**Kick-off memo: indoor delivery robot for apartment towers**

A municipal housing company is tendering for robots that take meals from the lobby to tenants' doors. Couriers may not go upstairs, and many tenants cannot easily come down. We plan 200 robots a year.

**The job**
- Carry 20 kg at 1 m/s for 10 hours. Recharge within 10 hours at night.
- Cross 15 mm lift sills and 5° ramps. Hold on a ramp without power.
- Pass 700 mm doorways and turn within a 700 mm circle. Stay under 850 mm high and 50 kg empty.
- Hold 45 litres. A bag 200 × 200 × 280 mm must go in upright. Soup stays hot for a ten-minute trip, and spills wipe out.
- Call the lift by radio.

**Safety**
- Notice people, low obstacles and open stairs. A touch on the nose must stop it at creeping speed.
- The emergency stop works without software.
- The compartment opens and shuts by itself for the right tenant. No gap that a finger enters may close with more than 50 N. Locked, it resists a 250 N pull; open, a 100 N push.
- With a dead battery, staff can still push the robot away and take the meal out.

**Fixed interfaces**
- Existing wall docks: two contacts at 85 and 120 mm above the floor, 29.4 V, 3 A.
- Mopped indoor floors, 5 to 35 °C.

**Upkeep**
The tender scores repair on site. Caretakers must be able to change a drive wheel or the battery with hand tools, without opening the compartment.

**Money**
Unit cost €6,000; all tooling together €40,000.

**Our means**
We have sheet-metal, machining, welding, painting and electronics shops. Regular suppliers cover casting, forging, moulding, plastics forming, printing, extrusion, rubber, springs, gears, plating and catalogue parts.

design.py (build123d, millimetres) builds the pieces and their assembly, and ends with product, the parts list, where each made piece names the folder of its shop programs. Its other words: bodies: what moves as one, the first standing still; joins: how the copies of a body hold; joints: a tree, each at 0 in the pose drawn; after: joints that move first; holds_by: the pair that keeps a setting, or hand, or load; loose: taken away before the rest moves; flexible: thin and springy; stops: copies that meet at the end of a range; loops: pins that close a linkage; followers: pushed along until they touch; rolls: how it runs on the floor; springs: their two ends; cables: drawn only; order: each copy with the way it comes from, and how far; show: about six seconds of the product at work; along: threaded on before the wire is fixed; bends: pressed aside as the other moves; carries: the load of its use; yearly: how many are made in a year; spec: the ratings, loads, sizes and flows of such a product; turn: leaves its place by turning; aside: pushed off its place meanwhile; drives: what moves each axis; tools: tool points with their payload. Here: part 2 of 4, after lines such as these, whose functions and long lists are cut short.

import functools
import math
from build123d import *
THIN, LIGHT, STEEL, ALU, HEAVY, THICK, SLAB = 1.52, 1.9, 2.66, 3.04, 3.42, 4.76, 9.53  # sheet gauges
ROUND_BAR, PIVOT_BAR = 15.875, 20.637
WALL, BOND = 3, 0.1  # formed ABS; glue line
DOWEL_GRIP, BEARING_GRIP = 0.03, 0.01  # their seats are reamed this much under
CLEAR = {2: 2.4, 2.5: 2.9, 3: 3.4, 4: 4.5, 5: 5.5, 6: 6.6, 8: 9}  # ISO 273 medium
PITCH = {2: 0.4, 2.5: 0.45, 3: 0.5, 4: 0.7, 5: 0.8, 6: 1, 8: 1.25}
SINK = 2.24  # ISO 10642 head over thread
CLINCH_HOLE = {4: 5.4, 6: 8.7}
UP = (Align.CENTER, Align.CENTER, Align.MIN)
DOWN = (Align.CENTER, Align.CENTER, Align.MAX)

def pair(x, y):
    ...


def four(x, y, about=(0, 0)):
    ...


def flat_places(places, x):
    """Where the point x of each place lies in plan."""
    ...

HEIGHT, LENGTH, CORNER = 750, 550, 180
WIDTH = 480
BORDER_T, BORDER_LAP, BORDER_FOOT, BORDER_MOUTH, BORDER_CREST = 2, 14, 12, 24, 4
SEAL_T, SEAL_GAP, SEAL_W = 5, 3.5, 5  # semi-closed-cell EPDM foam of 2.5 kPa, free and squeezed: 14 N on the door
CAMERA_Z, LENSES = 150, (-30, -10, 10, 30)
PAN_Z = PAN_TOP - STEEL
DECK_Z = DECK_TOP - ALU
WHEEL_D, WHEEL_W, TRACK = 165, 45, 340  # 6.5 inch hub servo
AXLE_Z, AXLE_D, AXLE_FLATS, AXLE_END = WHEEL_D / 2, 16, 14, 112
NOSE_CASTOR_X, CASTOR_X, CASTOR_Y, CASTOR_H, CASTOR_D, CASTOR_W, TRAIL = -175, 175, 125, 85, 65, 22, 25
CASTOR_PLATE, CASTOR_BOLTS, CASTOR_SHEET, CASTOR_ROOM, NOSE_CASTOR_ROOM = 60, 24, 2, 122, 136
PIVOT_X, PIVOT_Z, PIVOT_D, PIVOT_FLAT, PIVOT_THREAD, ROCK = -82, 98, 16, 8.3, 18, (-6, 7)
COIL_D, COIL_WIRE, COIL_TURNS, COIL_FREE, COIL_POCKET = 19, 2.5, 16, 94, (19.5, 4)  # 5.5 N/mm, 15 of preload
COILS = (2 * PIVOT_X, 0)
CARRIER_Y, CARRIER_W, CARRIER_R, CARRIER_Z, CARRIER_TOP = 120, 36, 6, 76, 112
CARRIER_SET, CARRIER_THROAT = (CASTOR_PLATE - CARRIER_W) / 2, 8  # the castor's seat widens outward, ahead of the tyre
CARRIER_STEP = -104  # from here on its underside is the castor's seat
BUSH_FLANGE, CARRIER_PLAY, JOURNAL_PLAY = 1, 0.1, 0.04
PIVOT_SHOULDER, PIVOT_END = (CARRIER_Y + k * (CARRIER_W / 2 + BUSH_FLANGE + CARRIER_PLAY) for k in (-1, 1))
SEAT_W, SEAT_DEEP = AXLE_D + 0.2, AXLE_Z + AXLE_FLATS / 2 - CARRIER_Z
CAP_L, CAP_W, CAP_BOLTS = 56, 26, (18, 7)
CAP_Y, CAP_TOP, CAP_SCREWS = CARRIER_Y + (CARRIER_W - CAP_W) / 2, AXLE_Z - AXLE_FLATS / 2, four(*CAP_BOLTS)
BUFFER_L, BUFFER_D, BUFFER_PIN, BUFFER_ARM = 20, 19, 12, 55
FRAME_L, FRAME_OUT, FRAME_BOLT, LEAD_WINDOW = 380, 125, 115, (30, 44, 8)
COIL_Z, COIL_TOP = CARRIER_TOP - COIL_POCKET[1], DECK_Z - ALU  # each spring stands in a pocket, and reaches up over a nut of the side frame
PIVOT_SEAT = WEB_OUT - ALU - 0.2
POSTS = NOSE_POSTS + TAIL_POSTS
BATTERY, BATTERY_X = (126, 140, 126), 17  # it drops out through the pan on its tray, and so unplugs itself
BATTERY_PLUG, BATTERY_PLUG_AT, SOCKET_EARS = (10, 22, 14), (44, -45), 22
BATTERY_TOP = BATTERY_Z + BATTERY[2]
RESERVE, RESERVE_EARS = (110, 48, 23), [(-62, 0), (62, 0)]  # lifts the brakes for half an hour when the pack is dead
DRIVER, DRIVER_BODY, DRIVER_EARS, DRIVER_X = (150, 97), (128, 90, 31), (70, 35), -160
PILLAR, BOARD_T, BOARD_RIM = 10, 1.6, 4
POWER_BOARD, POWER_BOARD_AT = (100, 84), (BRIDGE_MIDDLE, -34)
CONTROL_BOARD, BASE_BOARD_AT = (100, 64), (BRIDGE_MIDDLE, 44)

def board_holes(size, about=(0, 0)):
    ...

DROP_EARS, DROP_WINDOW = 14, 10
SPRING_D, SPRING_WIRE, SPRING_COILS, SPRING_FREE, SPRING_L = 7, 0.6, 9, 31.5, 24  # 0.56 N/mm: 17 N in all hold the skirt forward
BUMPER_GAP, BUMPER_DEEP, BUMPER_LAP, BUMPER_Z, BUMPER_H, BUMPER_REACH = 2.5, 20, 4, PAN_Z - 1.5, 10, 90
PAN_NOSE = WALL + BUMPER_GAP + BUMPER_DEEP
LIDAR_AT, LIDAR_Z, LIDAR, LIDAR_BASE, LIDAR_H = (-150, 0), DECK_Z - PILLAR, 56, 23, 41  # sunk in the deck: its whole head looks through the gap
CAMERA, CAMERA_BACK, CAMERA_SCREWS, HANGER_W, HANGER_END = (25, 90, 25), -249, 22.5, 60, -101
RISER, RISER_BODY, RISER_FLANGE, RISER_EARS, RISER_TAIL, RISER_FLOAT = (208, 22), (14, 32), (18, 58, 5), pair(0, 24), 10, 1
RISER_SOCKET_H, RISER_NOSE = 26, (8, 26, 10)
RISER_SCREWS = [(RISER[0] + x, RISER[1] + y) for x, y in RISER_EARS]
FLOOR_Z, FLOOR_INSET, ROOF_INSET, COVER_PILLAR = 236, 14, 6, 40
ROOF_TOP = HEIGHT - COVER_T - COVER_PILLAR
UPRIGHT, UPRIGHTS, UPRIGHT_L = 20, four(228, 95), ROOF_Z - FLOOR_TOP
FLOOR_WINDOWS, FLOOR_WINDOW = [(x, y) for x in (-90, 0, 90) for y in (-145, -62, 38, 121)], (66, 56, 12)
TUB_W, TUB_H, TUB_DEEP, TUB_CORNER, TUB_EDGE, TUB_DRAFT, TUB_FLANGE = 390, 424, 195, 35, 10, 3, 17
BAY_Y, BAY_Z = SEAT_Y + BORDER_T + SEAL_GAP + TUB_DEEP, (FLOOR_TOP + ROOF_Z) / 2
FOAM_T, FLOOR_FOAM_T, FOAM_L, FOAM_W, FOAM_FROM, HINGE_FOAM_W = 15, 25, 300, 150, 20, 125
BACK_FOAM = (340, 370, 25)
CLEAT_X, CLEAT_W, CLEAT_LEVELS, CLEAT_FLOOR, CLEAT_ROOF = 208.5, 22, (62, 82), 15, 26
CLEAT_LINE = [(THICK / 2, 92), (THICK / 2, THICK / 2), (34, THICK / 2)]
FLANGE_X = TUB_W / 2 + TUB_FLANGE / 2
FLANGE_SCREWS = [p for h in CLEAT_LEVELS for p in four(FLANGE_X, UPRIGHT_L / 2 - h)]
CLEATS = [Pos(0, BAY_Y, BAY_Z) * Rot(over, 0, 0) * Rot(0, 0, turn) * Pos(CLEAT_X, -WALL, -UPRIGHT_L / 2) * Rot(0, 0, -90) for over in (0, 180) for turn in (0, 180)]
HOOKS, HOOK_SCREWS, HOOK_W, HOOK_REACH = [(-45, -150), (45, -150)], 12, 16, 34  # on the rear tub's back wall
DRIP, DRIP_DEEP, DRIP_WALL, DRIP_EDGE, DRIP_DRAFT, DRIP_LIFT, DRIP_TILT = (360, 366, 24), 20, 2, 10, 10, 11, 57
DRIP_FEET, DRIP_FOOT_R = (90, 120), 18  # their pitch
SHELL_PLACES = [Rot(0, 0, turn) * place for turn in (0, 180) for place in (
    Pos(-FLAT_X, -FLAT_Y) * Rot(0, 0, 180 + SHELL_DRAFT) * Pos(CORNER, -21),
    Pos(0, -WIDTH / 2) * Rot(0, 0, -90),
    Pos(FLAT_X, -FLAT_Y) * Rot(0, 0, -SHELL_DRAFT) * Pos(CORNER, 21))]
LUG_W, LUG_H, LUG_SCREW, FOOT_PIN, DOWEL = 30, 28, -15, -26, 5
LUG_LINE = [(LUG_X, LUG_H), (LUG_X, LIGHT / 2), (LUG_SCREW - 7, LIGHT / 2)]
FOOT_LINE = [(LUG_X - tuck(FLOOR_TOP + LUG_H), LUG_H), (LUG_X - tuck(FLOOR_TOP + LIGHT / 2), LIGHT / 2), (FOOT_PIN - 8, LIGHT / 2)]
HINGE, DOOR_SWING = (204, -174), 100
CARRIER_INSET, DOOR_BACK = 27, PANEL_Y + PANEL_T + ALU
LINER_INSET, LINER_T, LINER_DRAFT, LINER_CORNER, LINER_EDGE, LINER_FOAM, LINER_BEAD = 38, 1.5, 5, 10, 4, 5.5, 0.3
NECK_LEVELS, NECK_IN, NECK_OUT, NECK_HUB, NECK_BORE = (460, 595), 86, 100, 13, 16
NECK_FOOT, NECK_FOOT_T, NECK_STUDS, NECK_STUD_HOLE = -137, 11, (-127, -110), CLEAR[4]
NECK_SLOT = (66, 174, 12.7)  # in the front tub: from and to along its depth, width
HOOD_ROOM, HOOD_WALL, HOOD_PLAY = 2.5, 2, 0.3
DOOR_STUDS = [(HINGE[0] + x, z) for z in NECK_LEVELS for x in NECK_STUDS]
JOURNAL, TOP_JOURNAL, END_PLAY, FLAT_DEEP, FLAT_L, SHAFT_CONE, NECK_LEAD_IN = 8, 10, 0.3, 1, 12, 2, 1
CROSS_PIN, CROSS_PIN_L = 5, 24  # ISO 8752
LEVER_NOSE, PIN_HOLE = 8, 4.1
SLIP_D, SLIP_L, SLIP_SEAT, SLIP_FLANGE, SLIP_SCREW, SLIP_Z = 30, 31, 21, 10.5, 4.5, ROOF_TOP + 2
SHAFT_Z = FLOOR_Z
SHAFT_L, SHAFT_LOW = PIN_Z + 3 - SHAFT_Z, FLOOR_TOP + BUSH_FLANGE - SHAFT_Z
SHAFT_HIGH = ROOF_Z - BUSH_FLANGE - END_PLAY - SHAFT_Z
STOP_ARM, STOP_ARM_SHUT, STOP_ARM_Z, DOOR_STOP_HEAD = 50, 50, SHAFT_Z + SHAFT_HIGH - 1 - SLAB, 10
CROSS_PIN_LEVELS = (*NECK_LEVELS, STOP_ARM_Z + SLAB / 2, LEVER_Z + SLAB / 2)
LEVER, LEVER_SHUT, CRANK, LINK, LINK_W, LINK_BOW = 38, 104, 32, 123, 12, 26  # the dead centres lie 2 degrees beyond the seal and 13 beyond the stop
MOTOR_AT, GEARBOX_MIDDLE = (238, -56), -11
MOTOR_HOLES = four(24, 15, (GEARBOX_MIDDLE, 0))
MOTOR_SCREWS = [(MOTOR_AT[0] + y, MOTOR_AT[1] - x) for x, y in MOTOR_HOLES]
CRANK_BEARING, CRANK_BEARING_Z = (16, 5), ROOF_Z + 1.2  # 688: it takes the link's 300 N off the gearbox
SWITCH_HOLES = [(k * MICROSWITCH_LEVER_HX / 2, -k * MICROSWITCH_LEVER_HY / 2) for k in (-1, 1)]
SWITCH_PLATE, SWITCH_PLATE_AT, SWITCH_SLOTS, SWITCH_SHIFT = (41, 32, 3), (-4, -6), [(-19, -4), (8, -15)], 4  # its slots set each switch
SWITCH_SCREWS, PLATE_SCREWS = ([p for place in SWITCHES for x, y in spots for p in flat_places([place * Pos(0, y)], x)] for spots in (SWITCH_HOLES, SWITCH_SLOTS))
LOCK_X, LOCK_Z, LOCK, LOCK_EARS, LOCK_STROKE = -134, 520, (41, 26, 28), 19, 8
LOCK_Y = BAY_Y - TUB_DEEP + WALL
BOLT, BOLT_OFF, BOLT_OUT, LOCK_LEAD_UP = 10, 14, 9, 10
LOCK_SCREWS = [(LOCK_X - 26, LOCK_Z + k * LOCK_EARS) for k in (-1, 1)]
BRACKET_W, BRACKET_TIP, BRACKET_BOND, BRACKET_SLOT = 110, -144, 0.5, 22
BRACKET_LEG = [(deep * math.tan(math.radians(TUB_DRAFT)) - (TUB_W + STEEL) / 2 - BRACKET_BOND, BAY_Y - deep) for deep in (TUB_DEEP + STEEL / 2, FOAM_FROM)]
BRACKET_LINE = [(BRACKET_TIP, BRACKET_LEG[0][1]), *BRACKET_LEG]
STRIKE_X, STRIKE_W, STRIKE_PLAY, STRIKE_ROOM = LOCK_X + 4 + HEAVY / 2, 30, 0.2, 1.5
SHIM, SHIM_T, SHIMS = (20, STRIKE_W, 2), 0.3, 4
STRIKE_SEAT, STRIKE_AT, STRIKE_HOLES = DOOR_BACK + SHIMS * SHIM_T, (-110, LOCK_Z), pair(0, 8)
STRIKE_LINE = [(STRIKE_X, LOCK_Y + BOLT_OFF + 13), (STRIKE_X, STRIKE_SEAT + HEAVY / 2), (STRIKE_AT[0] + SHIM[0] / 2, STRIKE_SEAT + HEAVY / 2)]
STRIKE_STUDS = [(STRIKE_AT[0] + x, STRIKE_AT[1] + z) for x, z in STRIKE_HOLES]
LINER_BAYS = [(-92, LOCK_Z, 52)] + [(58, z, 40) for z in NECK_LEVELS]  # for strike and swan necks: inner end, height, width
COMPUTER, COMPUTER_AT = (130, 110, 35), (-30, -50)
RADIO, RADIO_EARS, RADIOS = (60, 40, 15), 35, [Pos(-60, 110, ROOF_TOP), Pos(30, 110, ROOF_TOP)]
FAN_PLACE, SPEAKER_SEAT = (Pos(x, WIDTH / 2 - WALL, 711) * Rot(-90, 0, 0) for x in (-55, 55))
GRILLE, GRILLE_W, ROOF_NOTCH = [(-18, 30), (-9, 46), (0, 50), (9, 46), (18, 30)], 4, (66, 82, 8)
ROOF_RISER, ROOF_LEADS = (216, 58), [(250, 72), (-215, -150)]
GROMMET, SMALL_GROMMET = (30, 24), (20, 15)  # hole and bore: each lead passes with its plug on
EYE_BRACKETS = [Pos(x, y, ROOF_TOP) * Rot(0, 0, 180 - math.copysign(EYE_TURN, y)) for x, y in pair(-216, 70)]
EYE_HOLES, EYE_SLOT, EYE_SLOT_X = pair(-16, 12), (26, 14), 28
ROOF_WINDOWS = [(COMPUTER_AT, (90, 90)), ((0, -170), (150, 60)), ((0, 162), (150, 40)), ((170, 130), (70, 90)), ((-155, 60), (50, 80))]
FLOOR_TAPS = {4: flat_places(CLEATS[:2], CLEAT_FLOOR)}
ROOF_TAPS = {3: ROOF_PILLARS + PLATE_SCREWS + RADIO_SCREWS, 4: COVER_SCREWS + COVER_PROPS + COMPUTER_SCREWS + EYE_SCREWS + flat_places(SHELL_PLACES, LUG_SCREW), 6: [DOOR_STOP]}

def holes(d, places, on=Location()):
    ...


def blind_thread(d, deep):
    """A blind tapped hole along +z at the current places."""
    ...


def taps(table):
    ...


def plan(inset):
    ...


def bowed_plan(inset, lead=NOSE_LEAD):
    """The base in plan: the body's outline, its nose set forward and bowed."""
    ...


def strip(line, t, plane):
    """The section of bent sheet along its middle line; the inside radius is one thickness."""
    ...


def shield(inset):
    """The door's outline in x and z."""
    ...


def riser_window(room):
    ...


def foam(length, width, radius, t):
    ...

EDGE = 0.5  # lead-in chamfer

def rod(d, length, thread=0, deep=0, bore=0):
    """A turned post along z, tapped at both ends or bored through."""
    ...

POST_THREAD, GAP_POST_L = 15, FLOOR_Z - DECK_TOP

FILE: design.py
def make_pivot_shaft():
    """It passes through both side frames, so the wheels' overhang bends the shaft and not the sheet."""
    with BuildPart() as shaft:
        add(Pos(0, 0, -PIVOT_END) * rod(PIVOT_D - JOURNAL_PLAY, 2 * PIVOT_END, 8, PIVOT_THREAD))
        add(Pos(0, 0, -PIVOT_SHOULDER) * rod(PIVOT_BAR, 2 * PIVOT_SHOULDER))
        with Locations(*[(PIVOT_FLAT, 0, k * (PIVOT_SEAT + PIVOT_D / 2)) for k in (-1, 1)]):
            Box(PIVOT_D, PIVOT_BAR, PIVOT_D, align=(Align.MIN, Align.CENTER, Align.CENTER), mode=Mode.SUBTRACT)
    return shaft.part


def tube(outer, inner, length):
    with BuildPart() as sleeve:
        Cylinder(outer / 2, length, align=UP)
        Hole(inner / 2)
    return sleeve.part


BUFFER_BORE = BUFFER_PIN - 0.8


def make_buffer():
    return tube(BUFFER_D, BUFFER_BORE, BUFFER_L)


def make_spring():
    return tube(SPRING_D, SPRING_D - 2 * SPRING_WIRE, SPRING_L)


def make_rocker_spring():
    return tube(COIL_D, COIL_D - 2 * COIL_WIRE, COIL_TOP - COIL_Z)


GUIDE_BUSH, CAP_THREAD, CASTOR_THREAD = 18, 16, 12
CARRIER_COILS = [(x, FRAME_BOLT - CARRIER_Y) for x in COILS]
CARRIER_ENDS = (NOSE_CASTOR_X - CASTOR_PLATE / 2, CAP_L / 2)
CARRIER_CASTOR, CARRIER_CAP = four(CASTOR_BOLTS, CASTOR_BOLTS, (NOSE_CASTOR_X, CARRIER_SET)), four(*CAP_BOLTS, (0, CAP_Y - CARRIER_Y))


def carrier_plan(side=1):
    with BuildSketch() as outline:
        with Locations((sum(CARRIER_ENDS) / 2, 0)):
            Rectangle(CARRIER_ENDS[1] - CARRIER_ENDS[0], CARRIER_W)
        with Locations((NOSE_CASTOR_X, side * CARRIER_SET)):
            Rectangle(CASTOR_PLATE, CASTOR_PLATE)
        throat, *corners = outline.vertices().sort_by_distance((NOSE_CASTOR_X + CASTOR_PLATE / 2, side * CARRIER_W / 2))
        fillet(corners, CARRIER_R)
        fillet(outline.vertices().sort_by_distance(throat)[0], CARRIER_THROAT)
    return outline.sketch


def make_wheel_carrier():
    """The right one."""
    with BuildPart() as carrier:
        extrude(Pos(0, 0, CARRIER_Z) * carrier_plan(), amount=CARRIER_TOP - CARRIER_Z)
        with Locations((0, 0, CASTOR_H)):
            with Locations((CARRIER_STEP, 0)):
                Box(LENGTH, WIDTH, HEIGHT, align=(Align.MAX, Align.CENTER, Align.MAX), mode=Mode.SUBTRACT)
            with Locations(*CARRIER_CASTOR):
                blind_thread(6, CASTOR_THREAD)
        with Locations((0, 0, COIL_Z)), Locations(*CARRIER_COILS):
            Cylinder(COIL_POCKET[0] / 2, COIL_POCKET[1], align=UP, mode=Mode.SUBTRACT)
        with Locations((0, 0, CARRIER_Z)):
            Box(SEAT_W, CARRIER_W, SEAT_DEEP, align=UP, mode=Mode.SUBTRACT)  # seat of the 16 mm axle, 14 across its flats
            with Locations(*CARRIER_CAP):
                blind_thread(6, CAP_THREAD)
        holes(GUIDE_BUSH, [(PIVOT_X, PIVOT_Z)], Plane.XZ.location)
        chamfer(carrier.edges().filter_by(GeomType.CIRCLE).filter_by(lambda e: abs(e.radius - GUIDE_BUSH / 2) < 0.01), EDGE)
    return carrier.part


def make_left_wheel_carrier():
    with BuildPart() as carrier:
        mirror(make_wheel_carrier(), about=Plane.XZ)
    return carrier.part


def make_axle_cap():
    """It stands 0.5 off the carrier and presses on the axle's flat; its screws take 3 N m."""
    with BuildPart() as cap:
        with BuildSketch():
            RectangleRounded(CAP_L, CAP_W, CARRIER_R)
        extrude(amount=SLAB)
        holes(CLEAR[6], CAP_SCREWS)
    return cap.part


# ================================================================ frame and bay
HINGE_BUSH, TOP_BUSH, LINK_BUSH = 10, 12, 7


def make_bay_floor():
    with BuildPart() as floor:
        with BuildSketch():
            plan(FLOOR_INSET)
            with Locations(*FLOOR_WINDOWS):
                RectangleRounded(*FLOOR_WINDOW, mode=Mode.SUBTRACT)
            riser_window(0.5)
        extrude(amount=THICK)
        holes(CLEAR[6], POSTS + UPRIGHTS)
        holes(DOWEL - DOWEL_GRIP, flat_places(SHELL_PLACES, FOOT_PIN))
        holes(HINGE_BUSH, [HINGE])
        holes(CLEAR[4], RISER_SCREWS)
        taps(FLOOR_TAPS)
    return floor.part


def make_roof():
    with BuildPart() as roof:
        with BuildSketch():
            plan(ROOF_INSET)
            for at, size in ROOF_WINDOWS:
                with Locations(at):
                    RectangleRounded(*size, 12, mode=Mode.SUBTRACT)
            with Locations(*flat_places([FAN_PLACE, SPEAKER_SEAT], 0)):
                RectangleRounded(*ROOF_NOTCH, mode=Mode.SUBTRACT)
            with Locations(*[bracket * Pos(EYE_SLOT_X, 0, -ROOF_TOP) for bracket in EYE_BRACKETS]):
                SlotOverall(*EYE_SLOT, mode=Mode.SUBTRACT)
        extrude(amount=THICK)
        holes(CLEAR[6], UPRIGHTS)
        holes(CLEAR[4], MOTOR_SCREWS + flat_places(CLEATS[2:], CLEAT_ROOF))
        holes(CRANK_BEARING[0] - BEARING_GRIP, [MOTOR_AT])
        holes(TOP_BUSH, [HINGE])
        holes(GROMMET[0], [ROOF_RISER])
        holes(SMALL_GROMMET[0], ROOF_LEADS)
        holes(8, SWITCH_SCREWS)  # room for their tips
        taps(ROOF_TAPS)
    return roof.part


T_SLOT = [(3.1, 10), (3.1, 8.2), (5.5, 8.2), (5.5, 6.8), (2.9, 4.2)]  # half of a 6 mm slot in a 20 x 20 profile
UPRIGHT_CORE, UPRIGHT_THREAD = 5, 15


def upright_outline():
    side = [(UPRIGHT / 2, UPRIGHT / 2)] + T_SLOT + [(-x, y) for x, y in T_SLOT[::-1]]
    return [tuple(Vector(*p).rotate(Axis.Z, 90 * k))[:2] for k in range(4) for p in side]


def make_upright():
    with BuildPart() as upright:
        with BuildSketch():
            Polygon(*upright_outline(), align=None)
            Circle(UPRIGHT_CORE / 2, mode=Mode.SUBTRACT)
        extrude(amount=UPRIGHT_L)
        with Locations(Pos(0, 0, UPRIGHT_L), Rot(180, 0, 0)):
            Cylinder(3, UPRIGHT_THREAD, align=DOWN, mode=Mode.SUBTRACT)
    return upright.part


@functools.cache
def tub_form(inset):
    """Half of the bay, mouth down on its flange."""
    with BuildPart() as form:
        with BuildSketch():
            RectangleRounded(TUB_W - 2 * inset, TUB_H - 2 * inset, TUB_CORNER - inset)
        extrude(amount=TUB_DEEP - inset, taper=TUB_DRAFT)
        fillet(form.edges().group_by(Axis.Z)[-1], TUB_EDGE - inset)
        with BuildSketch(Plane.XY.offset(WALL - inset)):
            Rectangle(TUB_W + 2 * TUB_FLANGE + 20 * inset, TUB_H + 2 * TUB_FLANGE + 20 * inset)
        extrude(amount=-WALL - inset)
        fillet(form.faces().filter_by(Plane.XY).sort_by(Axis.Z)[1].inner_wires()[0].edges(), WALL + inset)
    return form.part


@functools.cache
def tub():
    with BuildPart() as shell:
        add(tub_form(0))
        add(tub_form(WALL), mode=Mode.SUBTRACT)
        holes(CLEAR[4], FLANGE_SCREWS)
    return shell.part


TUB_LOCK_HOLES = [(x, z - BAY_Z) for x, z in LOCK_SCREWS]
TUB_HOOK_HOLES = [(x, y + k * HOOK_SCREWS) for x, y in HOOKS for k in (-1, 1)]
LOCK_LEADS, LOCK_LEAD_HOLE = (LOCK_Z + LOCK_LEAD_UP / 2 - BAY_Z, TUB_DEEP - WALL - BOLT_OFF), 14  # for the release cord, and the leads with their plugs
# silicone closes this hole and fills the groove between the tubs


def make_front_tub():
    with BuildPart() as front:
        add(tub())
        extrude(Pos(0, -BAY_Z, TUB_DEEP) * shield(BORDER_MOUTH), amount=2 * WALL, both=True, mode=Mode.SUBTRACT)
        with BuildSketch(Plane.YZ):  # for the swan necks
            with Locations(*[(z - BAY_Z, sum(NECK_SLOT[:2]) / 2) for z in NECK_LEVELS]):
                SlotCenterToCenter(NECK_SLOT[1] - NECK_SLOT[0], NECK_SLOT[2], rotation=90)
        extrude(amount=TUB_W, mode=Mode.SUBTRACT)
        with BuildSketch(Plane.YZ):
            with Locations(LOCK_LEADS):
                Circle(LOCK_LEAD_HOLE / 2)
        extrude(amount=-TUB_W, mode=Mode.SUBTRACT)
        holes(CLEAR[3], TUB_LOCK_HOLES)
    return front.part


def make_rear_tub():
    with BuildPart() as rear:
        add(tub())
        holes(CLEAR[3], TUB_HOOK_HOLES)
    return rear.part


def on_tub(turn, width=FOAM_W):
    """The middle of a foam pad on the outside of a tub's wall; turn 0 is the wall at +x."""
    half = (TUB_H if turn % 180 else TUB_W) / 2
    return Rot(0, 0, turn) * Pos(half, 0) * Rot(0, -TUB_DRAFT, 0) * Plane.YZ.location * Pos(0, FOAM_FROM + width / 2)


def make_wall_foam():
    return foam(FOAM_L, FOAM_W, 5, FOAM_T)


def make_floor_foam():
    return foam(FOAM_L, FOAM_W, 5, FLOOR_FOAM_T)


def make_hinge_foam():
    with BuildPart() as pad:
        with BuildSketch():
            RectangleRounded(FOAM_L, HINGE_FOAM_W, 5)
            with Locations(*[(z - BAY_Z, HINGE_FOAM_W / 2) for z in NECK_LEVELS]):
                RectangleRounded(20, 2 * (FOAM_FROM + HINGE_FOAM_W - NECK_SLOT[0] + 10), 5, mode=Mode.SUBTRACT)
        extrude(amount=FOAM_T)
    return pad.part


def make_back_foam():
    with BuildPart() as pad:
        with BuildSketch():
            RectangleRounded(*BACK_FOAM)
        extrude(amount=FOAM_T)
        holes(16, TUB_HOOK_HOLES)
    return pad.part


CLEAT_TAPS = [(CLEAT_X - FLANGE_X, h) for h in CLEAT_LEVELS]


def make_cleat():
    with BuildPart() as cleat:
        extrude(strip(CLEAT_LINE, THICK, Plane.XZ), amount=CLEAT_W / 2, both=True)
        holes(4, [(-y, z) for y, z in CLEAT_TAPS], Plane.YZ.location)
        holes(CLEAR[4], [(CLEAT_FLOOR, 0)])
        holes(4, [(CLEAT_ROOF, 0)])
    return cleat.part


def make_bag_hook():
    with BuildPart() as hook:
        with BuildSketch(Plane.YZ):
            Polygon((-20, 0), (-20, 10), (14, 10), (18, 14), (18, HOOK_REACH - 9), (14, HOOK_REACH - 6), (6, HOOK_REACH - 6), (6, HOOK_REACH), (20, HOOK_REACH), (26, HOOK_REACH - 6), (26, 0), align=None)
        extrude(amount=HOOK_W / 2, both=True)
        with Locations(*pair(0, HOOK_SCREWS)):  # pilots for 2.9 tapping screws
            Cylinder(1.15, 8, align=UP, mode=Mode.SUBTRACT)
    return hook.part


@functools.cache
def drip_form(inset, below=0):
    with BuildPart() as form:
        grow = below * math.tan(math.radians(DRIP_DRAFT)) - inset
        with BuildSketch(Plane.XY.offset(-below)):
            RectangleRounded(DRIP[0] + 2 * grow, DRIP[1] + 2 * grow, DRIP[2] + grow)
        extrude(amount=DRIP_DEEP - inset + below, taper=DRIP_DRAFT)
        fillet(form.edges().group_by(Axis.Z)[-1], DRIP_EDGE - inset)
        slope = math.radians(TUB_DRAFT)  # eight domed feet reach down to the tubs' sloping floors
        with Locations((0, 0, DRIP_DEEP + DRIP_LIFT - DRIP_FEET[1] / 2 * math.tan(slope) - DRIP_FOOT_R / math.cos(slope))), GridLocations(*DRIP_FEET, 4, 2):
            Sphere(DRIP_FOOT_R - inset)
        fillet(form.faces().filter_by(Plane.XY).sort_by(Axis.Z)[-1].inner_wires().edges(), 3 + inset)
    return form.part


def make_drip_tray():
    with BuildPart() as tray:
        add(drip_form(0))
        add(drip_form(DRIP_WALL, 10), mode=Mode.SUBTRACT)
    return tray.part


def make_shell_lug():
    with BuildPart() as lug:
        extrude(strip(LUG_LINE, LIGHT, Plane.XZ), amount=LUG_W / 2, both=True)
        holes(CLEAR[4], [(LUG_SCREW, 0)])
    return lug.part


def make_shell_foot():
    with BuildPart() as foot:
        extrude(strip(FOOT_LINE, LIGHT, Plane.XZ), amount=LUG_W / 2, both=True)
        holes(DOWEL + 0.5, [(FOOT_PIN, 0)])
    return foot.part


# ================================================================ door and its drive
def make_door_carrier():
    with BuildPart() as carrier:
        extrude(shield(CARRIER_INSET), amount=ALU, dir=(0, 0, 1))
        holes(4, DOOR_STUDS + STRIKE_STUDS)
    return carrier.part


@functools.cache
def liner_plan(inset):
    with BuildSketch() as outline:
        add(shield(LINER_INSET + LINER_CORNER))
        for x, z, width in LINER_BAYS:
            with Locations((x + math.copysign(100, x), z)):
                RectangleRounded(200 + 2 * LINER_CORNER, width + 2 * LINER_CORNER, 2 * LINER_CORNER, mode=Mode.SUBTRACT)
        offset(amount=LINER_CORNER - inset)
    return outline.sketch


@functools.cache
def liner_form(inset, past=0):
    """From the door carrier's back, z = 0, into the bay."""
    deep, lean = FOAM_T + LINER_T - inset, math.tan(math.radians(LINER_DRAFT))
    with BuildPart() as form:
        loft([Pos(0, 0, z) * liner_plan(inset - z * lean) for z in (past - LINER_BEAD, -deep)])
        fillet(form.edges().group_by(Axis.Z)[0], LINER_EDGE - inset)
    return form.part


def make_door_liner():
    """The washable face over the door's foam; a bead of silicone seals its rim to the carrier."""
    with BuildPart() as liner:
        add(liner_form(0))
        add(liner_form(LINER_T, 5), mode=Mode.SUBTRACT)
    return liner.part


def make_door_foam():
    with BuildPart() as pad:
        extrude(liner_plan(LINER_FOAM), amount=FOAM_T, dir=(0, 0, 1))
    return pad.part


def make_door_seal():
    with BuildPart() as seal:
        extrude(shield(BORDER_MOUTH - SEAL_W) - shield(BORDER_MOUTH), amount=SEAL_T, dir=(0, 0, 1))
    return seal.part


def make_lock_bracket():
    with BuildPart() as bracket:
        extrude(strip(BRACKET_LINE, STEEL, Plane.XY), amount=BRACKET_W / 2, both=True)
        leg = Plane(Pos(*BRACKET_LEG[0]) * Rot(0, 0, TUB_DRAFT) * Plane.YZ.location)
        with BuildSketch(leg), Locations((STEEL / 2 + WALL + BOLT_OFF, LOCK_LEAD_UP / 2)):  # for the leads and the release cord
            SlotOverall(BRACKET_SLOT, LOCK_LEAD_HOLE, rotation=90)
        extrude(amount=STEEL, both=True, mode=Mode.SUBTRACT)
        holes(CLEAR[3], [(x, z - LOCK_Z) for x, z in LOCK_SCREWS], Plane.XZ.location)
    return bracket.part


def make_strike():
    with BuildPart() as strike:
        extrude(strip(STRIKE_LINE, HEAVY, Plane.XY), amount=STRIKE_W / 2, both=True)
        with BuildSketch(Plane.YZ.offset(STRIKE_X)):
            with Locations((LOCK_Y + BOLT_OFF + (STRIKE_PLAY - STRIKE_ROOM) / 2, 0)):
                Rectangle(BOLT + STRIKE_PLAY + STRIKE_ROOM, BOLT + 4)
        extrude(amount=HEAVY, both=True, mode=Mode.SUBTRACT)
        holes(CLEAR[4], [(x, z - LOCK_Z) for x, z in STRIKE_STUDS], Plane.XZ.location)
    return strike.part


def make_strike_shim():
    with BuildPart() as shim:
        with BuildSketch():
            RectangleRounded(*SHIM)
        extrude(amount=SHIM_T)
        holes(CLEAR[4], STRIKE_HOLES)
    return shim.part


NECK_Y = DOOR_BACK - HINGE[1]


def make_swan_neck():
    """About the hinge's axis, door shut: hub, leg, bow and the foot that takes the door's studs."""
    leg = NECK_OUT - NECK_IN
    with BuildPart() as neck:
        with BuildSketch() as outline:
            Circle(NECK_OUT)
            Circle(NECK_IN, mode=Mode.SUBTRACT)
            with Locations((leg / 2, NECK_Y)):
                Rectangle(2 * NECK_OUT, 2 * NECK_OUT, align=(Align.MAX, Align.MIN), mode=Mode.INTERSECT)
            Rectangle(leg, NECK_IN + leg / 2, align=(Align.CENTER, Align.MIN))
            Circle(NECK_HUB)
            with Locations((NECK_FOOT, NECK_Y)):
                Rectangle(-NECK_FOOT - NECK_IN - 2, NECK_FOOT_T, align=(Align.MIN, Align.MIN))
            fillet([outline.vertices().sort_by_distance(p)[0] for p in ((-leg / 2, NECK_IN), (leg / 2, NECK_OUT), (-NECK_OUT, NECK_Y + NECK_FOOT_T), (NECK_FOOT, NECK_Y + NECK_FOOT_T))], 6)
        extrude(amount=SLAB / 2, both=True)
        with Locations((0, 0, SLAB / 2)):
            CounterSinkHole(NECK_BORE / 2, NECK_BORE / 2 + NECK_LEAD_IN, counter_sink_angle=90)
        Cylinder(CROSS_PIN / 2, 3 * NECK_HUB, rotation=(0, 90, 0), mode=Mode.SUBTRACT)
        holes(NECK_STUD_HOLE, [(x, 0) for x in NECK_STUDS], Plane.XZ.location)
    return neck.part


def make_hinge_hood():
    """Closes the tub's slot round a swan neck, and holds its hub at height between two bosses until it is pinned; about the hinge's axis."""
    def hollow(room):
        with BuildSketch() as outline:
            Circle(NECK_HUB + room)
            with Locations((0, -NECK_HUB - room)):
                Rectangle(3 * NECK_HUB, 2 * NECK_HUB, align=(Align.MAX, Align.MIN))
            with Locations(((NECK_OUT - NECK_IN) / 2 + room, 0)):
                Rectangle(3 * NECK_HUB, NECK_OUT + room, align=(Align.MAX, Align.MIN))
        return outline.sketch
    wall = Pos(TUB_W / 2 - HINGE[0] + BOND, BAY_Y - HINGE[1]) * Rot(0, 0, -TUB_DRAFT) * Plane.YZ.location
    with BuildPart() as hood:
        for room, mode in ((HOOD_ROOM + HOOD_WALL, Mode.ADD), (HOOD_ROOM, Mode.SUBTRACT)):
            extrude(hollow(room), amount=SLAB / 2 + room, both=True, mode=mode)
        with Locations(*[(0, 0, k * (SLAB + HOOD_ROOM + HOOD_PLAY) / 2) for k in (-1, 1)]):
            Cylinder(NECK_HUB - 1, HOOD_ROOM - HOOD_PLAY)
        split(bisect_by=Plane(wall), keep=Keep.TOP)
        Hole(NECK_BORE / 2 + 0.5)
        Cylinder(CROSS_PIN / 2 + 0.75, 2 * NECK_HUB, rotation=(0, 90, 0), align=UP, mode=Mode.SUBTRACT)  # for the punch; taped over
    return hood.part


def make_hinge_shaft():
    with BuildPart() as shaft:
        for d, low, high in ((JOURNAL - JOURNAL_PLAY, 0, SHAFT_LOW), (ROUND_BAR, SHAFT_LOW, SHAFT_HIGH), (TOP_JOURNAL - JOURNAL_PLAY / 2, SHAFT_HIGH, SHAFT_L)):
            with Locations((0, 0, low)):
                Cylinder(d / 2, high - low, align=UP)
        chamfer(shaft.edges().filter_by(GeomType.CIRCLE).group_by(SortBy.RADIUS)[-1].sort_by(Axis.Z)[0], SHAFT_CONE)  # it finds the swan necks' bores
        rims = shaft.edges().filter_by(GeomType.CIRCLE)
        chamfer([*rims.group_by(Axis.Z)[0], *rims.group_by(Axis.Z)[-1], rims.group_by(Axis.Z)[-2].sort_by(SortBy.RADIUS)[-1]], EDGE)
        holes(CROSS_PIN, [(0, z - SHAFT_Z) for z in CROSS_PIN_LEVELS], Plane.YZ.location)
    return shaft.part


def arm(hub, radius):
    """The outline of a lever from its hub to its nose."""
    with BuildSketch() as outline:
        side = math.asin((hub - LEVER_NOSE) / radius)
        Polygon(*[(x + r * math.sin(side), k * r * math.cos(side)) for x, r, k in ((0, hub, -1), (radius, LEVER_NOSE, -1), (radius, LEVER_NOSE, 1), (0, hub, 1))], align=None)
        Circle(hub)
        with Locations((radius, 0)):
            Circle(LEVER_NOSE)
    return outline.sketch


def pinned_arm(radius, bore, shut):
    """An arm on the hinge shaft; with the door shut its cross pin lies along x."""
    with BuildPart() as lever:
        extrude(arm(NECK_HUB, radius), amount=SLAB, dir=(0, 0, 1))
        with Locations(Rot(180, 0, 0)):
            CounterSinkHole(bore / 2, bore / 2 + EDGE, counter_sink_angle=90)
        holes(CROSS_PIN, [(0, SLAB / 2)], Rot(0, 0, -shut) * Plane.YZ.location)
    return lever.part

def make_stop_arm():
    return pinned_arm(STOP_ARM, NECK_BORE, STOP_ARM_SHUT)


def make_door_lever():
    """Its nose works the end switches."""
    with BuildPart() as lever:
        add(pinned_arm(LEVER, TOP_JOURNAL, LEVER_SHUT))
        holes(4, [(LEVER, 0)])
    return lever.part


def make_door_crank():
    with BuildPart() as crank:
        extrude(arm(SLIP_D / 2, CRANK), amount=STEEL, dir=(0, 0, 1))
        holes(SLIP_SEAT + 0.1, [(0, 0)])
        holes(PIN_HOLE, [(CRANK, 0)])
    return crank.part


def make_switch_plate():
    with BuildPart() as plate:
        with BuildSketch():
            with Locations(SWITCH_PLATE_AT):
                RectangleRounded(*SWITCH_PLATE)
            with Locations(*SWITCH_SLOTS):
                SlotCenterToCenter(SWITCH_SHIFT, CLEAR[3], rotation=90, mode=Mode.SUBTRACT)
        extrude(amount=ALU)
        holes(3, SWITCH_HOLES)
    return plate.part


def make_door_link():
    """Bowed to pass the slip hub."""
    with BuildPart() as link:
        with BuildSketch():
            SlotArc(ThreePointArc((0, 0), (LINK / 2, -LINK_BOW), (LINK, 0), mode=Mode.PRIVATE), LINK_W)
            with Locations((0, 0), (LINK, 0)):
                Circle(LEVER_NOSE)
        extrude(amount=STEEL)
        holes(LINK_BUSH, [(0, 0), (LINK, 0)])
    return link.part


# ================================================================ circuit boards
def bare_board(size):
    with BuildPart() as board:
        Box(*size, BOARD_T, align=UP)
        holes(3.2, board_holes(size))
    return board.part


def make_power_board():
    return bare_board(POWER_BOARD)


def make_control_board():
    return bare_board(CONTROL_BOARD)


# ================================================================ bought parts
def screw(d, length, head_d, head_h, key, dome=0):
    with BuildPart() as part:
        Cylinder(head_d / 2, head_h, align=UP)
        if dome:
            chamfer(part.edges().sort_by(Axis.Z)[-1], dome)
        Cylinder(d / 2, length, align=DOWN)
        with BuildSketch(Plane.XY.offset(head_h)):
            RegularPolygon(key / 2, 6, major_radius=False)
        extrude(amount=-0.55 * head_h, mode=Mode.SUBTRACT)
    return part.part


def button_screw(d, length):  # ISO 7380
    head_d, key = {2.5: (4.7, 1.5), 3: (5.7, 2), 4: (7.6, 2.5), 5: (9.5, 3), 6: (10.5, 4), 8: (14, 5)}[d]
    return screw(d, length, head_d, 0.55 * d, key, 0.35 * d)


def cap_screw(d, length):  # ISO 4762
    head_d, key = {2.5: (4.5, 2), 6: (10, 5)}[d]
    return screw(d, length, head_d, d, key)


def sunk_screw(d, length):  # ISO 10642
    with BuildPart() as part:
        Cylinder(d / 2, length, align=DOWN)
        Cone(d / 2, SINK * d / 2, (SINK - 1) * d / 2, align=DOWN)
        with BuildSketch():
            RegularPolygon({3: 2, 4: 2.5}[d] / 2, 6, major_radius=False)
        extrude(amount=-0.4 * d, mode=Mode.SUBTRACT)
    return part.part


def set_screw(d, length):  # ISO 4026
    with BuildPart() as part:
        Cylinder(d / 2, length, align=DOWN)
        with BuildSketch():
            RegularPolygon(d / 4, 6, major_radius=False)
        extrude(amount=-0.6 * d, mode=Mode.SUBTRACT)
    return part.part


def make_cross_pin():
    with BuildPart() as pin:
        Cylinder(CROSS_PIN / 2, CROSS_PIN_L, align=DOWN)
        chamfer(pin.edges().filter_by(GeomType.CIRCLE), 1, 0.5)
        Hole(CROSS_PIN / 2 - 1)
        Box(0.6, CROSS_PIN, CROSS_PIN_L, align=(Align.CENTER, Align.MAX, Align.MAX), mode=Mode.SUBTRACT)
    return pin.part


SLIP_THREAD, SLIP_SHANK = 20, 17


def make_slip_hub():
    with BuildPart() as hub:
        for d, length in ((SLIP_D, SLIP_FLANGE), (SLIP_SEAT, SLIP_SHANK), (SLIP_THREAD, SLIP_L)):  # flange with its lining, seat, thread
            Cylinder(d / 2, length, align=UP)
        Hole(JOURNAL / 2)
        with Locations((0, 0, SLIP_SCREW)):
            Cylinder(2.5, SLIP_D, rotation=(0, -90, 0), align=UP, mode=Mode.SUBTRACT)
    return hub.part


def make_slip_nut():
    """Lining, pressure ring, disc springs and setting nut; z = 0 lies on the crank."""
    with BuildPart() as nut:
        Cylinder(SLIP_D / 2, 4.5, align=UP)
        Cylinder(SLIP_D / 2 - 1, 9, align=UP)
        with Locations((0, 0, 9)):
            Cylinder(SLIP_D / 2, 7, align=UP)
            with PolarLocations(SLIP_D / 2, 4):  # for a hook spanner
                Box(4, 4, 7, align=UP, mode=Mode.SUBTRACT)
        Cylinder(SLIP_SEAT / 2 + 0.1, 9, align=UP, mode=Mode.SUBTRACT)
        Hole(SLIP_THREAD / 2)
    return nut.part


def make_shoulder_screw():
    with BuildPart() as part:
        Cylinder(2, 8, align=DOWN)
        Cylinder(2.49, 6, align=UP)
        with Locations((0, 0, 6)):
            Cylinder(4.5, 4, align=UP)
        with BuildSketch(Plane.XY.offset(10)):
            RegularPolygon(1.25, 6, major_radius=False)
        extrude(amount=-2, mode=Mode.SUBTRACT)
    return part.part


def clinch_nut(d):
    body, h = {4: (7.9, 2), 6: (11, 4)}[d]
    with BuildPart() as nut:
        Cylinder(body / 2, h, align=UP)
        Cylinder(CLINCH_HOLE[d] / 2, 0.9, align=DOWN)
        Hole(d / 2)
    return nut.part


def hex_nut(d, flats, h):
    with BuildPart() as nut:
        with BuildSketch():
            RegularPolygon(flats / 2, 6, major_radius=False, rotation=30)
            Circle(d / 2, mode=Mode.SUBTRACT)
        extrude(amount=h)
    return nut.part


def lock_nut(d):  # ISO 10511
    flats, h, over_all = {3: (5.5, 2.4, 4), 4: (7, 3.2, 5), 6: (10, 5.2, 7)}[d]
    with BuildPart() as nut:
        add(hex_nut(d, flats, h))
        Cylinder(0.47 * flats, over_all, align=UP)
        Hole(d / 2)
    return nut.part


PILLAR_SIZES = {3: (5.5, 6), 4: (7, 8)}  # across flats, stud


def pillar(d, length):
    flats, stud = PILLAR_SIZES[d]
    undercut = 1.5 * PITCH[d]
    with BuildPart() as part:
        Cylinder(0.59 * flats, length, align=UP)
        chamfer(part.edges().filter_by(GeomType.CIRCLE), 0.08 * flats)
        with BuildSketch():
            RegularPolygon(flats / 2, 6, major_radius=False, rotation=30)
        extrude(amount=length, mode=Mode.INTERSECT)
        with Locations((0, 0, length)):
            Cylinder(d / 2, stud, align=DOWN, mode=Mode.SUBTRACT)
        Cylinder(d / 2 - 0.65 * PITCH[d], undercut, align=DOWN)
        with Locations((0, 0, -undercut)):
            Cylinder(d / 2, stud - undercut, align=DOWN)
        chamfer(part.edges().group_by(Axis.Z)[0], 0.6 * PITCH[d])
    return part.part


def bush(bore, length, flange):
    """Flanged plain bush, the flange above z = 0."""
    with BuildPart() as part:
        Cylinder(bore / 2 + 1, length - BUSH_FLANGE, align=DOWN)
        chamfer(part.edges().sort_by(Axis.Z)[0], EDGE)
        Cylinder(flange / 2, BUSH_FLANGE, align=UP)
        Hole(bore / 2 + 0.02)
    return part.part


def grommet(hole, bore, panel):
    """Pushed in from above; the tapered lip springs out under the plate."""
    with BuildPart() as part:
        Cylinder(hole / 2, panel, align=UP)
        with Locations((0, 0, panel)):
            Cylinder(hole / 2 + 2, 1.5, align=UP)
        Cone(hole / 2 - 0.5, hole / 2 + 0.8, 2.5, align=DOWN)
        Hole(bore / 2)
    return part.part


HUB_D, HUB_W, HUB_WALL, STATOR_D, STATOR_W, JOURNAL_D, HUB_BRAKE = 140, 43, 5, 120, 24, 20, (80, 13.5)
AXLE_OUT, AXLE_SHOULDER = TRACK / 2 - AXLE_END, TRACK / 2 - CARRIER_Y - CARRIER_W / 2


def make_hub_stator():
    """Axle, brake and stator; the wheel's middle is the origin, and the axle points to -z."""
    with BuildPart() as stator:
        Cylinder(AXLE_D / 2, AXLE_OUT, align=DOWN)
        Box(2 * AXLE_D, AXLE_FLATS, 2 * AXLE_OUT, mode=Mode.INTERSECT)
        with Locations((0, 0, -AXLE_SHOULDER)):
            Cylinder(JOURNAL_D / 2, AXLE_SHOULDER + HUB_W / 2 + 1, align=UP)
        with Locations((0, 0, HUB_W / 2 + 1)):
            Cylinder(HUB_BRAKE[0] / 2, HUB_BRAKE[1], align=UP)
        Cylinder(STATOR_D / 2, STATOR_W)
        with PolarLocations(STATOR_D / 2, 27):  # winding slots
            Box(36, 4, STATOR_W, mode=Mode.SUBTRACT)
    return stator.part


def make_hub_rotor():
    with BuildPart() as rotor:
        Cylinder(HUB_D / 2, HUB_W)
        Cylinder(HUB_D / 2 - HUB_WALL, HUB_W - 6, mode=Mode.SUBTRACT)
        Cylinder(HUB_D / 2 - HUB_WALL, STATOR_W)  # magnet ring
        Cylinder(STATOR_D / 2 + 0.6, STATOR_W, mode=Mode.SUBTRACT)
        with Locations((0, 0, -HUB_W / 2), (0, 0, HUB_W / 2 - 9)):  # two sealed bearings
            Cylinder(21, 9, align=UP)
        Hole(JOURNAL_D / 2 + 0.04)
        with Locations((0, 0, HUB_W / 2)):  # cover of the brake
            Cylinder(HUB_BRAKE[0] / 2 + 4, HUB_BRAKE[1] + 4, align=UP)
            Cylinder(HUB_BRAKE[0] / 2 + 1, HUB_BRAKE[1] + 2, align=UP, mode=Mode.SUBTRACT)
    return rotor.part


def make_tyre():
    with BuildPart() as tyre:
        Cylinder(WHEEL_D / 2, WHEEL_W)
        fillet(tyre.edges().filter_by(GeomType.CIRCLE), 8)
        Hole(HUB_D / 2)
    return tyre.part


RACE, RACE_H, FORK_W = 42, 8, 26
CASTOR_AXLE = (TRAIL, 0, CASTOR_D / 2 - CASTOR_H)


def make_castor_plate():
    with BuildPart() as plate:
        with BuildSketch():
            RectangleRounded(CASTOR_PLATE, CASTOR_PLATE, 5)
        extrude(amount=-CASTOR_SHEET)
        holes(6.2, four(CASTOR_BOLTS, CASTOR_BOLTS))
        Cylinder(RACE / 2 - 2, CASTOR_SHEET + RACE_H / 2 - 0.1, align=DOWN)  # upper race
        Cylinder(4, 2 * CASTOR_SHEET + RACE_H + 2, align=DOWN)  # king pin
        with Locations((0, 0, -2 * CASTOR_SHEET - RACE_H - 0.1)):
            Cylinder(6, 2, align=DOWN)
    return plate.part


def make_castor_fork():
    top = -CASTOR_SHEET - RACE_H
    with BuildPart() as fork:
        with BuildSketch(Plane.XZ):
            Polygon((-RACE / 2, top), (-RACE / 2, top - 6), (TRAIL - 6, CASTOR_AXLE[2] - 8), (TRAIL + 8, CASTOR_AXLE[2] - 8), (TRAIL + 8, CASTOR_AXLE[2] + 4), (RACE / 2, top), align=None)
        extrude(amount=FORK_W / 2 + CASTOR_SHEET, both=True)
        with Locations((0, 0, top - CASTOR_SHEET)):
            Box(2 * CASTOR_D, FORK_W, CASTOR_H, align=DOWN, mode=Mode.SUBTRACT)
        with Locations((0, 0, top)):
            Cylinder(RACE / 2, RACE_H / 2, align=UP)  # lower race
        Cylinder(4.1, 3 * RACE_H + 2, mode=Mode.SUBTRACT)
        with Locations(CASTOR_AXLE):
            Cylinder(3, FORK_W + 10, rotation=(90, 0, 0))
    return fork.part


def make_castor_wheel():
    with BuildPart() as wheel:
        with Locations(Pos(*CASTOR_AXLE) * Rot(90, 0, 0)):
            Cylinder(CASTOR_D / 2, CASTOR_W)
            fillet(wheel.edges().filter_by(GeomType.CIRCLE), 4)
            Cylinder(9, FORK_W - 0.4)
            Hole(3.1)
    return wheel.part


def case(size, radius, ears=None, screws=(), hole=CLEAR[4], ear_t=3):
    """The housing of a bought unit, standing on z = 0, with a flange for its screws."""
    with BuildPart() as unit:
        with BuildSketch():
            RectangleRounded(size[0], size[1], radius)
        extrude(amount=size[2])
        if ears:
            with BuildSketch():
                RectangleRounded(*ears, radius)
            extrude(amount=ear_t)
            holes(hole, screws)
    return unit.part


EAR_T = 3


def make_battery():
    with BuildPart() as pack:
        add(case(BATTERY, 5))
        with Locations((*BATTERY_PLUG_AT, BATTERY[2])):
            Box(*BATTERY_PLUG, align=UP)
        chamfer(pack.edges().group_by(Axis.Z)[-1], 1.5)
    return pack.part


SOCKET_DEEP, SOCKET_FLANGE = 28, 5


def make_battery_socket():
    """It hangs from the deck, z = 0, with its mouth toward +z."""
    with BuildPart() as socket:
        add(case((16, 30, SOCKET_DEEP), 2, (16, 2 * SOCKET_EARS + 12), pair(0, SOCKET_EARS), 4, SOCKET_FLANGE))
        with Locations((0, 0, DECK_Z - BATTERY_TOP - BATTERY_PLUG[2])):
            Box(BATTERY_PLUG[0] + 0.4, BATTERY_PLUG[1] + 0.4, SOCKET_DEEP, align=UP, mode=Mode.SUBTRACT)
        chamfer(socket.faces().sort_by(Axis.Z)[-1].inner_wires().edges(), 1.5)
    return socket.part


def make_reserve_battery():
    return case(RESERVE, 4, (2 * RESERVE_EARS[1][0] + 12, 16), RESERVE_EARS)


def riser_half(height):
    """Its flange lies on z = 0."""
    with BuildPart() as half:
        add(case((*RISER_BODY, height), 2, RISER_FLANGE[:2], RISER_EARS, 4, RISER_FLANGE[2]))
        with BuildSketch():
            RectangleRounded(*RISER_BODY, 2)
        extrude(amount=-RISER_TAIL)
    return half.part


def make_body_socket():
    with BuildPart() as socket:
        add(riser_half(RISER_SOCKET_H))
        with Locations((0, 0, RISER_SOCKET_H)):
            Box(RISER_NOSE[0] + 0.4, RISER_NOSE[1] + 0.4, RISER_NOSE[2], align=DOWN, mode=Mode.SUBTRACT)
        chamfer(socket.faces().sort_by(Axis.Z)[-1].inner_wires().edges(), 1.5)
    return socket.part


def make_body_plug():
    shoulder = GAP_POST_L - RISER_SOCKET_H - RISER_FLOAT
    with BuildPart() as plug:
        add(riser_half(shoulder))
        with Locations((0, 0, shoulder)):
            Box(*RISER_NOSE, align=UP)
        chamfer(plug.edges().group_by(Axis.Z)[-1], 1.5)
    return plug.part


def make_driver():
    return case(DRIVER_BODY, 2, DRIVER, four(*DRIVER_EARS))


def make_computer():
    with BuildPart() as computer:
        add(case(COMPUTER, 4, (COMPUTER[0], COMPUTER[1] + 22), four(55, 61)))
        with Locations((0, 0, COMPUTER[2])), GridLocations(0, 9, 1, 11):  # cooling ribs
            Box(COMPUTER[0], 5, 12, mode=Mode.SUBTRACT)
    return computer.part


def make_radio():
    return case(RADIO, 2, (2 * RADIO_EARS + 10, 14), [(-RADIO_EARS, 0), (RADIO_EARS, 0)], CLEAR[3])


def make_drop_sensor():
    return case((20, 12, 9), 2, (2 * DROP_EARS + 8, 12), [(-DROP_EARS, 0), (DROP_EARS, 0)], 2.5)


def make_bumper():
    """It sits on the pan's edge."""
    with BuildPart() as bumper:
        with BuildSketch(Plane.XY.offset(BUMPER_Z)):
            add(bowed_plan(WALL + BUMPER_GAP) - bowed_plan(PAN_NOSE + BUMPER_LAP))
            Rectangle(2 * LENGTH, 2 * BUMPER_REACH, align=(Align.MAX, Align.CENTER), mode=Mode.INTERSECT)
        extrude(amount=BUMPER_H, dir=(0, 0, 1))
        extrude(Pos(0, 0, PAN_Z) * bowed_plan(PAN_NOSE), amount=STEEL, dir=(0, 0, 1), mode=Mode.SUBTRACT)
    return bumper.part


def make_lidar():
    with BuildPart() as lidar:
        add(case((LIDAR, LIDAR, LIDAR_BASE), 6))
        Cylinder(LIDAR / 2 - 5, LIDAR_H, align=UP)
        fillet(lidar.edges().sort_by(Axis.Z)[-1], 4)
        with Locations(*four(21.5, 21.5)):
            Cylinder(1.25, 6, align=UP, mode=Mode.SUBTRACT)
    return lidar.part


def make_camera():
    """Its back is z = 0."""
    with BuildPart() as camera:
        with BuildSketch():
            SlotOverall(CAMERA[1], CAMERA[2])
        extrude(amount=CAMERA[0])
        with Locations(*[(x, 0, CAMERA[0]) for x in LENSES]):
            Cylinder(4, 2, mode=Mode.SUBTRACT)
        with Locations((-CAMERA_SCREWS, 0), (CAMERA_SCREWS, 0)):
            Cylinder(1.5, 5, align=UP, mode=Mode.SUBTRACT)
    return camera.part


UNIT_PANEL = 2  # the buttons' nuts are sized for this panel, and run back to the skirt's wall
STOP_BARREL, STOP_COLLAR, STOP_HEAD, STOP_RISE, STOP_DEEP, STOP_BLOCK, STOP_TAB = (16, 9.5), (20, 5), (30, 14), 27, 28, (8.8, 17.8), (2.8, 0.5, 6)


def make_stop_body():
    with BuildPart() as body:
        Cylinder(STOP_COLLAR[0] / 2, STOP_COLLAR[1], align=UP)
        fillet(body.edges().group_by(Axis.Z)[-1], 1.2)
        Cylinder(STOP_BARREL[0] / 2, STOP_BARREL[1], align=DOWN)
        with Locations((0, 0, STOP_COLLAR[1])):  # the head's stem slides here
            Cylinder(0.41 * STOP_BARREL[0] + 0.15, 10, mode=Mode.SUBTRACT)
    return body.part


def make_stop_head():
    d, h = STOP_HEAD
    with BuildPart() as head:
        with Locations((0, 0, STOP_RISE)):
            Cylinder(d / 2, h, align=DOWN)
        fillet(head.edges().group_by(Axis.Z)[-1], h / 2)
        fillet(head.edges().group_by(Axis.Z)[0], 1.5)
        with Locations((0, 0, STOP_COLLAR[1] - 0.8)):
            Cylinder(0.41 * STOP_BARREL[0], STOP_RISE - STOP_COLLAR[1] - 2, align=UP)
        with BuildSketch(Plane.XY.offset(STOP_RISE)):  # arrows that show the way to turn
            for a in (0, 120, 240):
                SlotArc(CenterArc((0, 0), 0.19 * d, a, 60), 0.035 * d)
            with PolarLocations(0.19 * d, 3):
                RegularPolygon(0.07 * d, 3, rotation=30)
        extrude(amount=-0.7, mode=Mode.SUBTRACT)
    return head.part


def make_stop_nut():
    with BuildPart() as nut:
        with Locations((0, 0, -UNIT_PANEL)):
            Cylinder(STOP_COLLAR[0] / 2, 4, align=DOWN)
            with PolarLocations(STOP_COLLAR[0] / 2, 12):
                Cylinder(1, 4, align=DOWN, mode=Mode.SUBTRACT)
        Hole(STOP_BARREL[0] / 2)
    return nut.part


def make_stop_contacts():
    with BuildPart() as contacts:
        with Locations((0, 0, -STOP_BARREL[1])):  # coupling on the barrel's end
            Box(STOP_COLLAR[0], STOP_COLLAR[0], 6, align=DOWN)
        fillet(contacts.edges().filter_by(Axis.Z), 2)
        with Locations((0, 0, -STOP_DEEP)):
            with GridLocations(STOP_BLOCK[0], 0, 2, 1):
                Box(STOP_BLOCK[0] - 0.3, STOP_BLOCK[1], STOP_DEEP - STOP_BARREL[1] - 6, align=UP)
            with GridLocations(STOP_BLOCK[0], STOP_BLOCK[1] - 1.6 * STOP_TAB[0], 2, 2):
                Box(*STOP_TAB, align=DOWN)
    return contacts.part


BUTTON_BARREL, BUTTON_HEAD, BUTTON_CAP, BUTTON_DEEP, BUTTON_TAB = (16, 15), (18, 2), (12, 2.8), 26, (0.5, 2.8, 7)


def make_button_body():
    with BuildPart() as body:
        Cylinder(BUTTON_HEAD[0] / 2, BUTTON_HEAD[1], align=UP)
        chamfer(body.edges().sort_by(Axis.Z)[-1], 0.8)
        Cylinder(BUTTON_BARREL[0] / 2, BUTTON_BARREL[1], align=DOWN)
        Cylinder(BUTTON_BARREL[0] / 2 - 1, BUTTON_DEEP, align=DOWN)
        with Locations((0, 0, -BUTTON_DEEP)), GridLocations(4, 0, 3, 1):
            Box(*BUTTON_TAB, align=DOWN)
            with Locations((0, 0, 2 - BUTTON_TAB[2])):
                Cylinder(0.6, 1, rotation=(0, 90, 0), mode=Mode.SUBTRACT)
        with Locations((0, 0, -3.1)):
            Cylinder(BUTTON_CAP[0] / 2 + 0.1, 9, align=UP, mode=Mode.SUBTRACT)
    return body.part


def make_button_cap():
    with BuildPart() as cap:
        with Locations((0, 0, BUTTON_HEAD[1] + 0.3)):
            Cylinder(BUTTON_CAP[0] / 2, BUTTON_CAP[1], align=DOWN)
        fillet(cap.edges().sort_by(Axis.Z)[-1], 0.25)
    return cap.part


def make_button_nut():
    with BuildPart() as nut:
        with BuildSketch(Plane.XY.offset(-UNIT_PANEL)):
            RegularPolygon(BUTTON_HEAD[0] / 2, 6, major_radius=False)
            Circle(BUTTON_BARREL[0] / 2 + 0.04, mode=Mode.SUBTRACT)
        extrude(amount=-3)
    return nut.part


JACK_THREAD, JACK_FRONT, JACK_BACK, JACK_FLANGE, JACK_NUT = 12, 9.5, 6.5, (15, 2), (14, 2)  # GX12-2 socket for the hand charger
JACK_BORE, JACK_KEY, JACK_PIN, JACK_PITCH, JACK_CUP = (9.6, 8.5), (2.2, 1.2), (1, 17.5), 5.4, 3.5


def make_jack():
    """Its flange lies behind the skirt, and its nut in front."""
    with BuildPart() as jack:
        Cylinder(JACK_THREAD / 2, JACK_FRONT, align=UP)
        chamfer(jack.edges().sort_by(Axis.Z)[-1], 0.4)
        Cylinder(JACK_THREAD / 2, JACK_BACK, align=DOWN)
        Cylinder(JACK_FLANGE[0] / 2, JACK_FLANGE[1], align=DOWN)
        with BuildSketch(Plane.XY.offset(JACK_FRONT)):
            Circle(JACK_BORE[0] / 2)
            with Locations((0, JACK_BORE[0] / 2)):
                Rectangle(*JACK_KEY)
        extrude(amount=-JACK_BORE[1], mode=Mode.SUBTRACT)
        with Locations((0, 0, -JACK_BACK - JACK_CUP)), GridLocations(JACK_PITCH, 0, 2, 1):
            Cylinder(JACK_PIN[0] / 2, JACK_PIN[1], align=UP)
    return jack.part


def make_jack_nut():
    with BuildPart() as nut:
        with BuildSketch(Plane.XY.offset(UNIT_PANEL)):
            RegularPolygon(JACK_NUT[0] / 2, 6, major_radius=False)
            Circle(JACK_THREAD / 2 + 0.04, mode=Mode.SUBTRACT)
        extrude(amount=JACK_NUT[1])
    return nut.part


TERMINAL_T, TERMINAL_L, BAR_NUT, BAR_STUD = 0.8, 14, 2.4, 16


def make_ring_terminal():
    with BuildPart() as terminal:
        Cylinder(3, TERMINAL_T, align=UP)
        Box(8, 3.4, TERMINAL_T, align=(Align.MIN, Align.CENTER, Align.MIN))
        with Locations((TERMINAL_L, 0, 2)):
            Cylinder(1.9, 8, rotation=(0, 90, 0), align=DOWN)
        Hole(1.6)
    return terminal.part


GEARBOX, MOTOR_CAN, MOTOR_OUT, MOTOR_TAG = (58, 40, 33), (31.5, 52), 15, (8, 0.5, 2.8)
MOTOR_BACK = Pos(GEARBOX_MIDDLE - GEARBOX[0] / 2 - MOTOR_CAN[1], 0, -GEARBOX[2] / 2)
MOTOR_TAGS = pair(-MOTOR_TAG[0] / 2, 0.33 * MOTOR_CAN[0])


def make_gearbox():
    with BuildPart() as gearbox:
        with BuildSketch(), Locations((GEARBOX_MIDDLE, 0)):
            RectangleRounded(*GEARBOX[:2], 3)
        extrude(amount=-GEARBOX[2])
        with BuildSketch(Plane.XY.offset(-2)), Locations((GEARBOX_MIDDLE, 0)):  # joint under the cover plate
            RectangleRounded(*GEARBOX[:2], 3)
            RectangleRounded(GEARBOX[0] - 0.8, GEARBOX[1] - 0.8, 2.6, mode=Mode.SUBTRACT)
        extrude(amount=-0.4, mode=Mode.SUBTRACT)
        Cylinder(6.5, 1, align=UP)
        Hole(JOURNAL / 2 + 0.05)
        with Locations(*MOTOR_HOLES):
            Cylinder(2, 6, align=DOWN, mode=Mode.SUBTRACT)
    return gearbox.part


def make_motor_can():
    with BuildPart() as motor:
        with Locations(MOTOR_BACK * Rot(0, 90, 0)):
            Cylinder(MOTOR_CAN[0] / 2, MOTOR_CAN[1], align=UP)
            fillet(motor.faces().sort_by(Axis.X)[0].edges(), 1.5)
            Cylinder(0.2 * MOTOR_CAN[0], 2.4, align=DOWN)  # rear bearing
    return motor.part


def make_motor_tags():
    with BuildPart() as tags:
        with Locations(MOTOR_BACK), Locations(*MOTOR_TAGS):
            Box(*MOTOR_TAG)
            Cylinder(0.6, 3, rotation=(90, 0, 0), mode=Mode.SUBTRACT)
    return tags.part


def make_motor_shaft():
    with BuildPart() as shaft:
        with Locations((0, 0, MOTOR_OUT)):
            Cylinder(JOURNAL / 2, MOTOR_OUT + GEARBOX[2], align=DOWN)
        chamfer(shaft.edges().filter_by(GeomType.CIRCLE), 0.4)
        with Locations((JOURNAL / 2, 0, MOTOR_OUT)):
            Box(2 * FLAT_DEEP, JOURNAL, FLAT_L, align=DOWN, mode=Mode.SUBTRACT)
    return shaft.part


def make_lock_case():
    """Its base is y = 0, and the bolt leaves the face x = 0."""
    with BuildPart() as lock:
        Box(*LOCK, align=(Align.MAX, Align.MIN, Align.CENTER))
        with Locations((-26, 0)):
            Box(14, 5, 2 * LOCK_EARS + 10, align=(Align.CENTER, Align.MIN, Align.CENTER))
        with Locations((0, BOLT_OFF)):
            Box(8, BOLT + 0.2, BOLT + 0.2, mode=Mode.SUBTRACT)
        with Locations((-3, BOLT_OFF)):  # room for the bolt's collar, whose stroke it ends
            Box(LOCK_STROKE + 16, BOLT + 4.2, BOLT + 4.2, align=(Align.MAX, Align.CENTER, Align.CENTER), mode=Mode.SUBTRACT)
        with Locations((-3, BOLT_OFF)):  # for the release cord
            Cylinder(1.7, LOCK[0], rotation=(0, -90, 0), align=UP, mode=Mode.SUBTRACT)
        holes(3, [(-26, -LOCK_EARS), (-26, LOCK_EARS)], Plane.XZ.location)
    return lock.part


def make_lock_bolt():
    with BuildPart() as bolt:
        with BuildSketch():
            with Locations((0, BOLT_OFF)):  # bevelled toward the door, so that it shuts by itself
                Polygon((-3, -BOLT / 2), (BOLT_OUT - 6, -BOLT / 2), (BOLT_OUT, BOLT / 2 - 1.5), (BOLT_OUT, BOLT / 2), (-3, BOLT / 2), align=None)
        extrude(amount=BOLT / 2, both=True)
        with Locations((-3, BOLT_OFF)):
            Box(16, BOLT + 4, BOLT + 4, align=(Align.MAX, Align.CENTER, Align.CENTER))
    return bolt.part
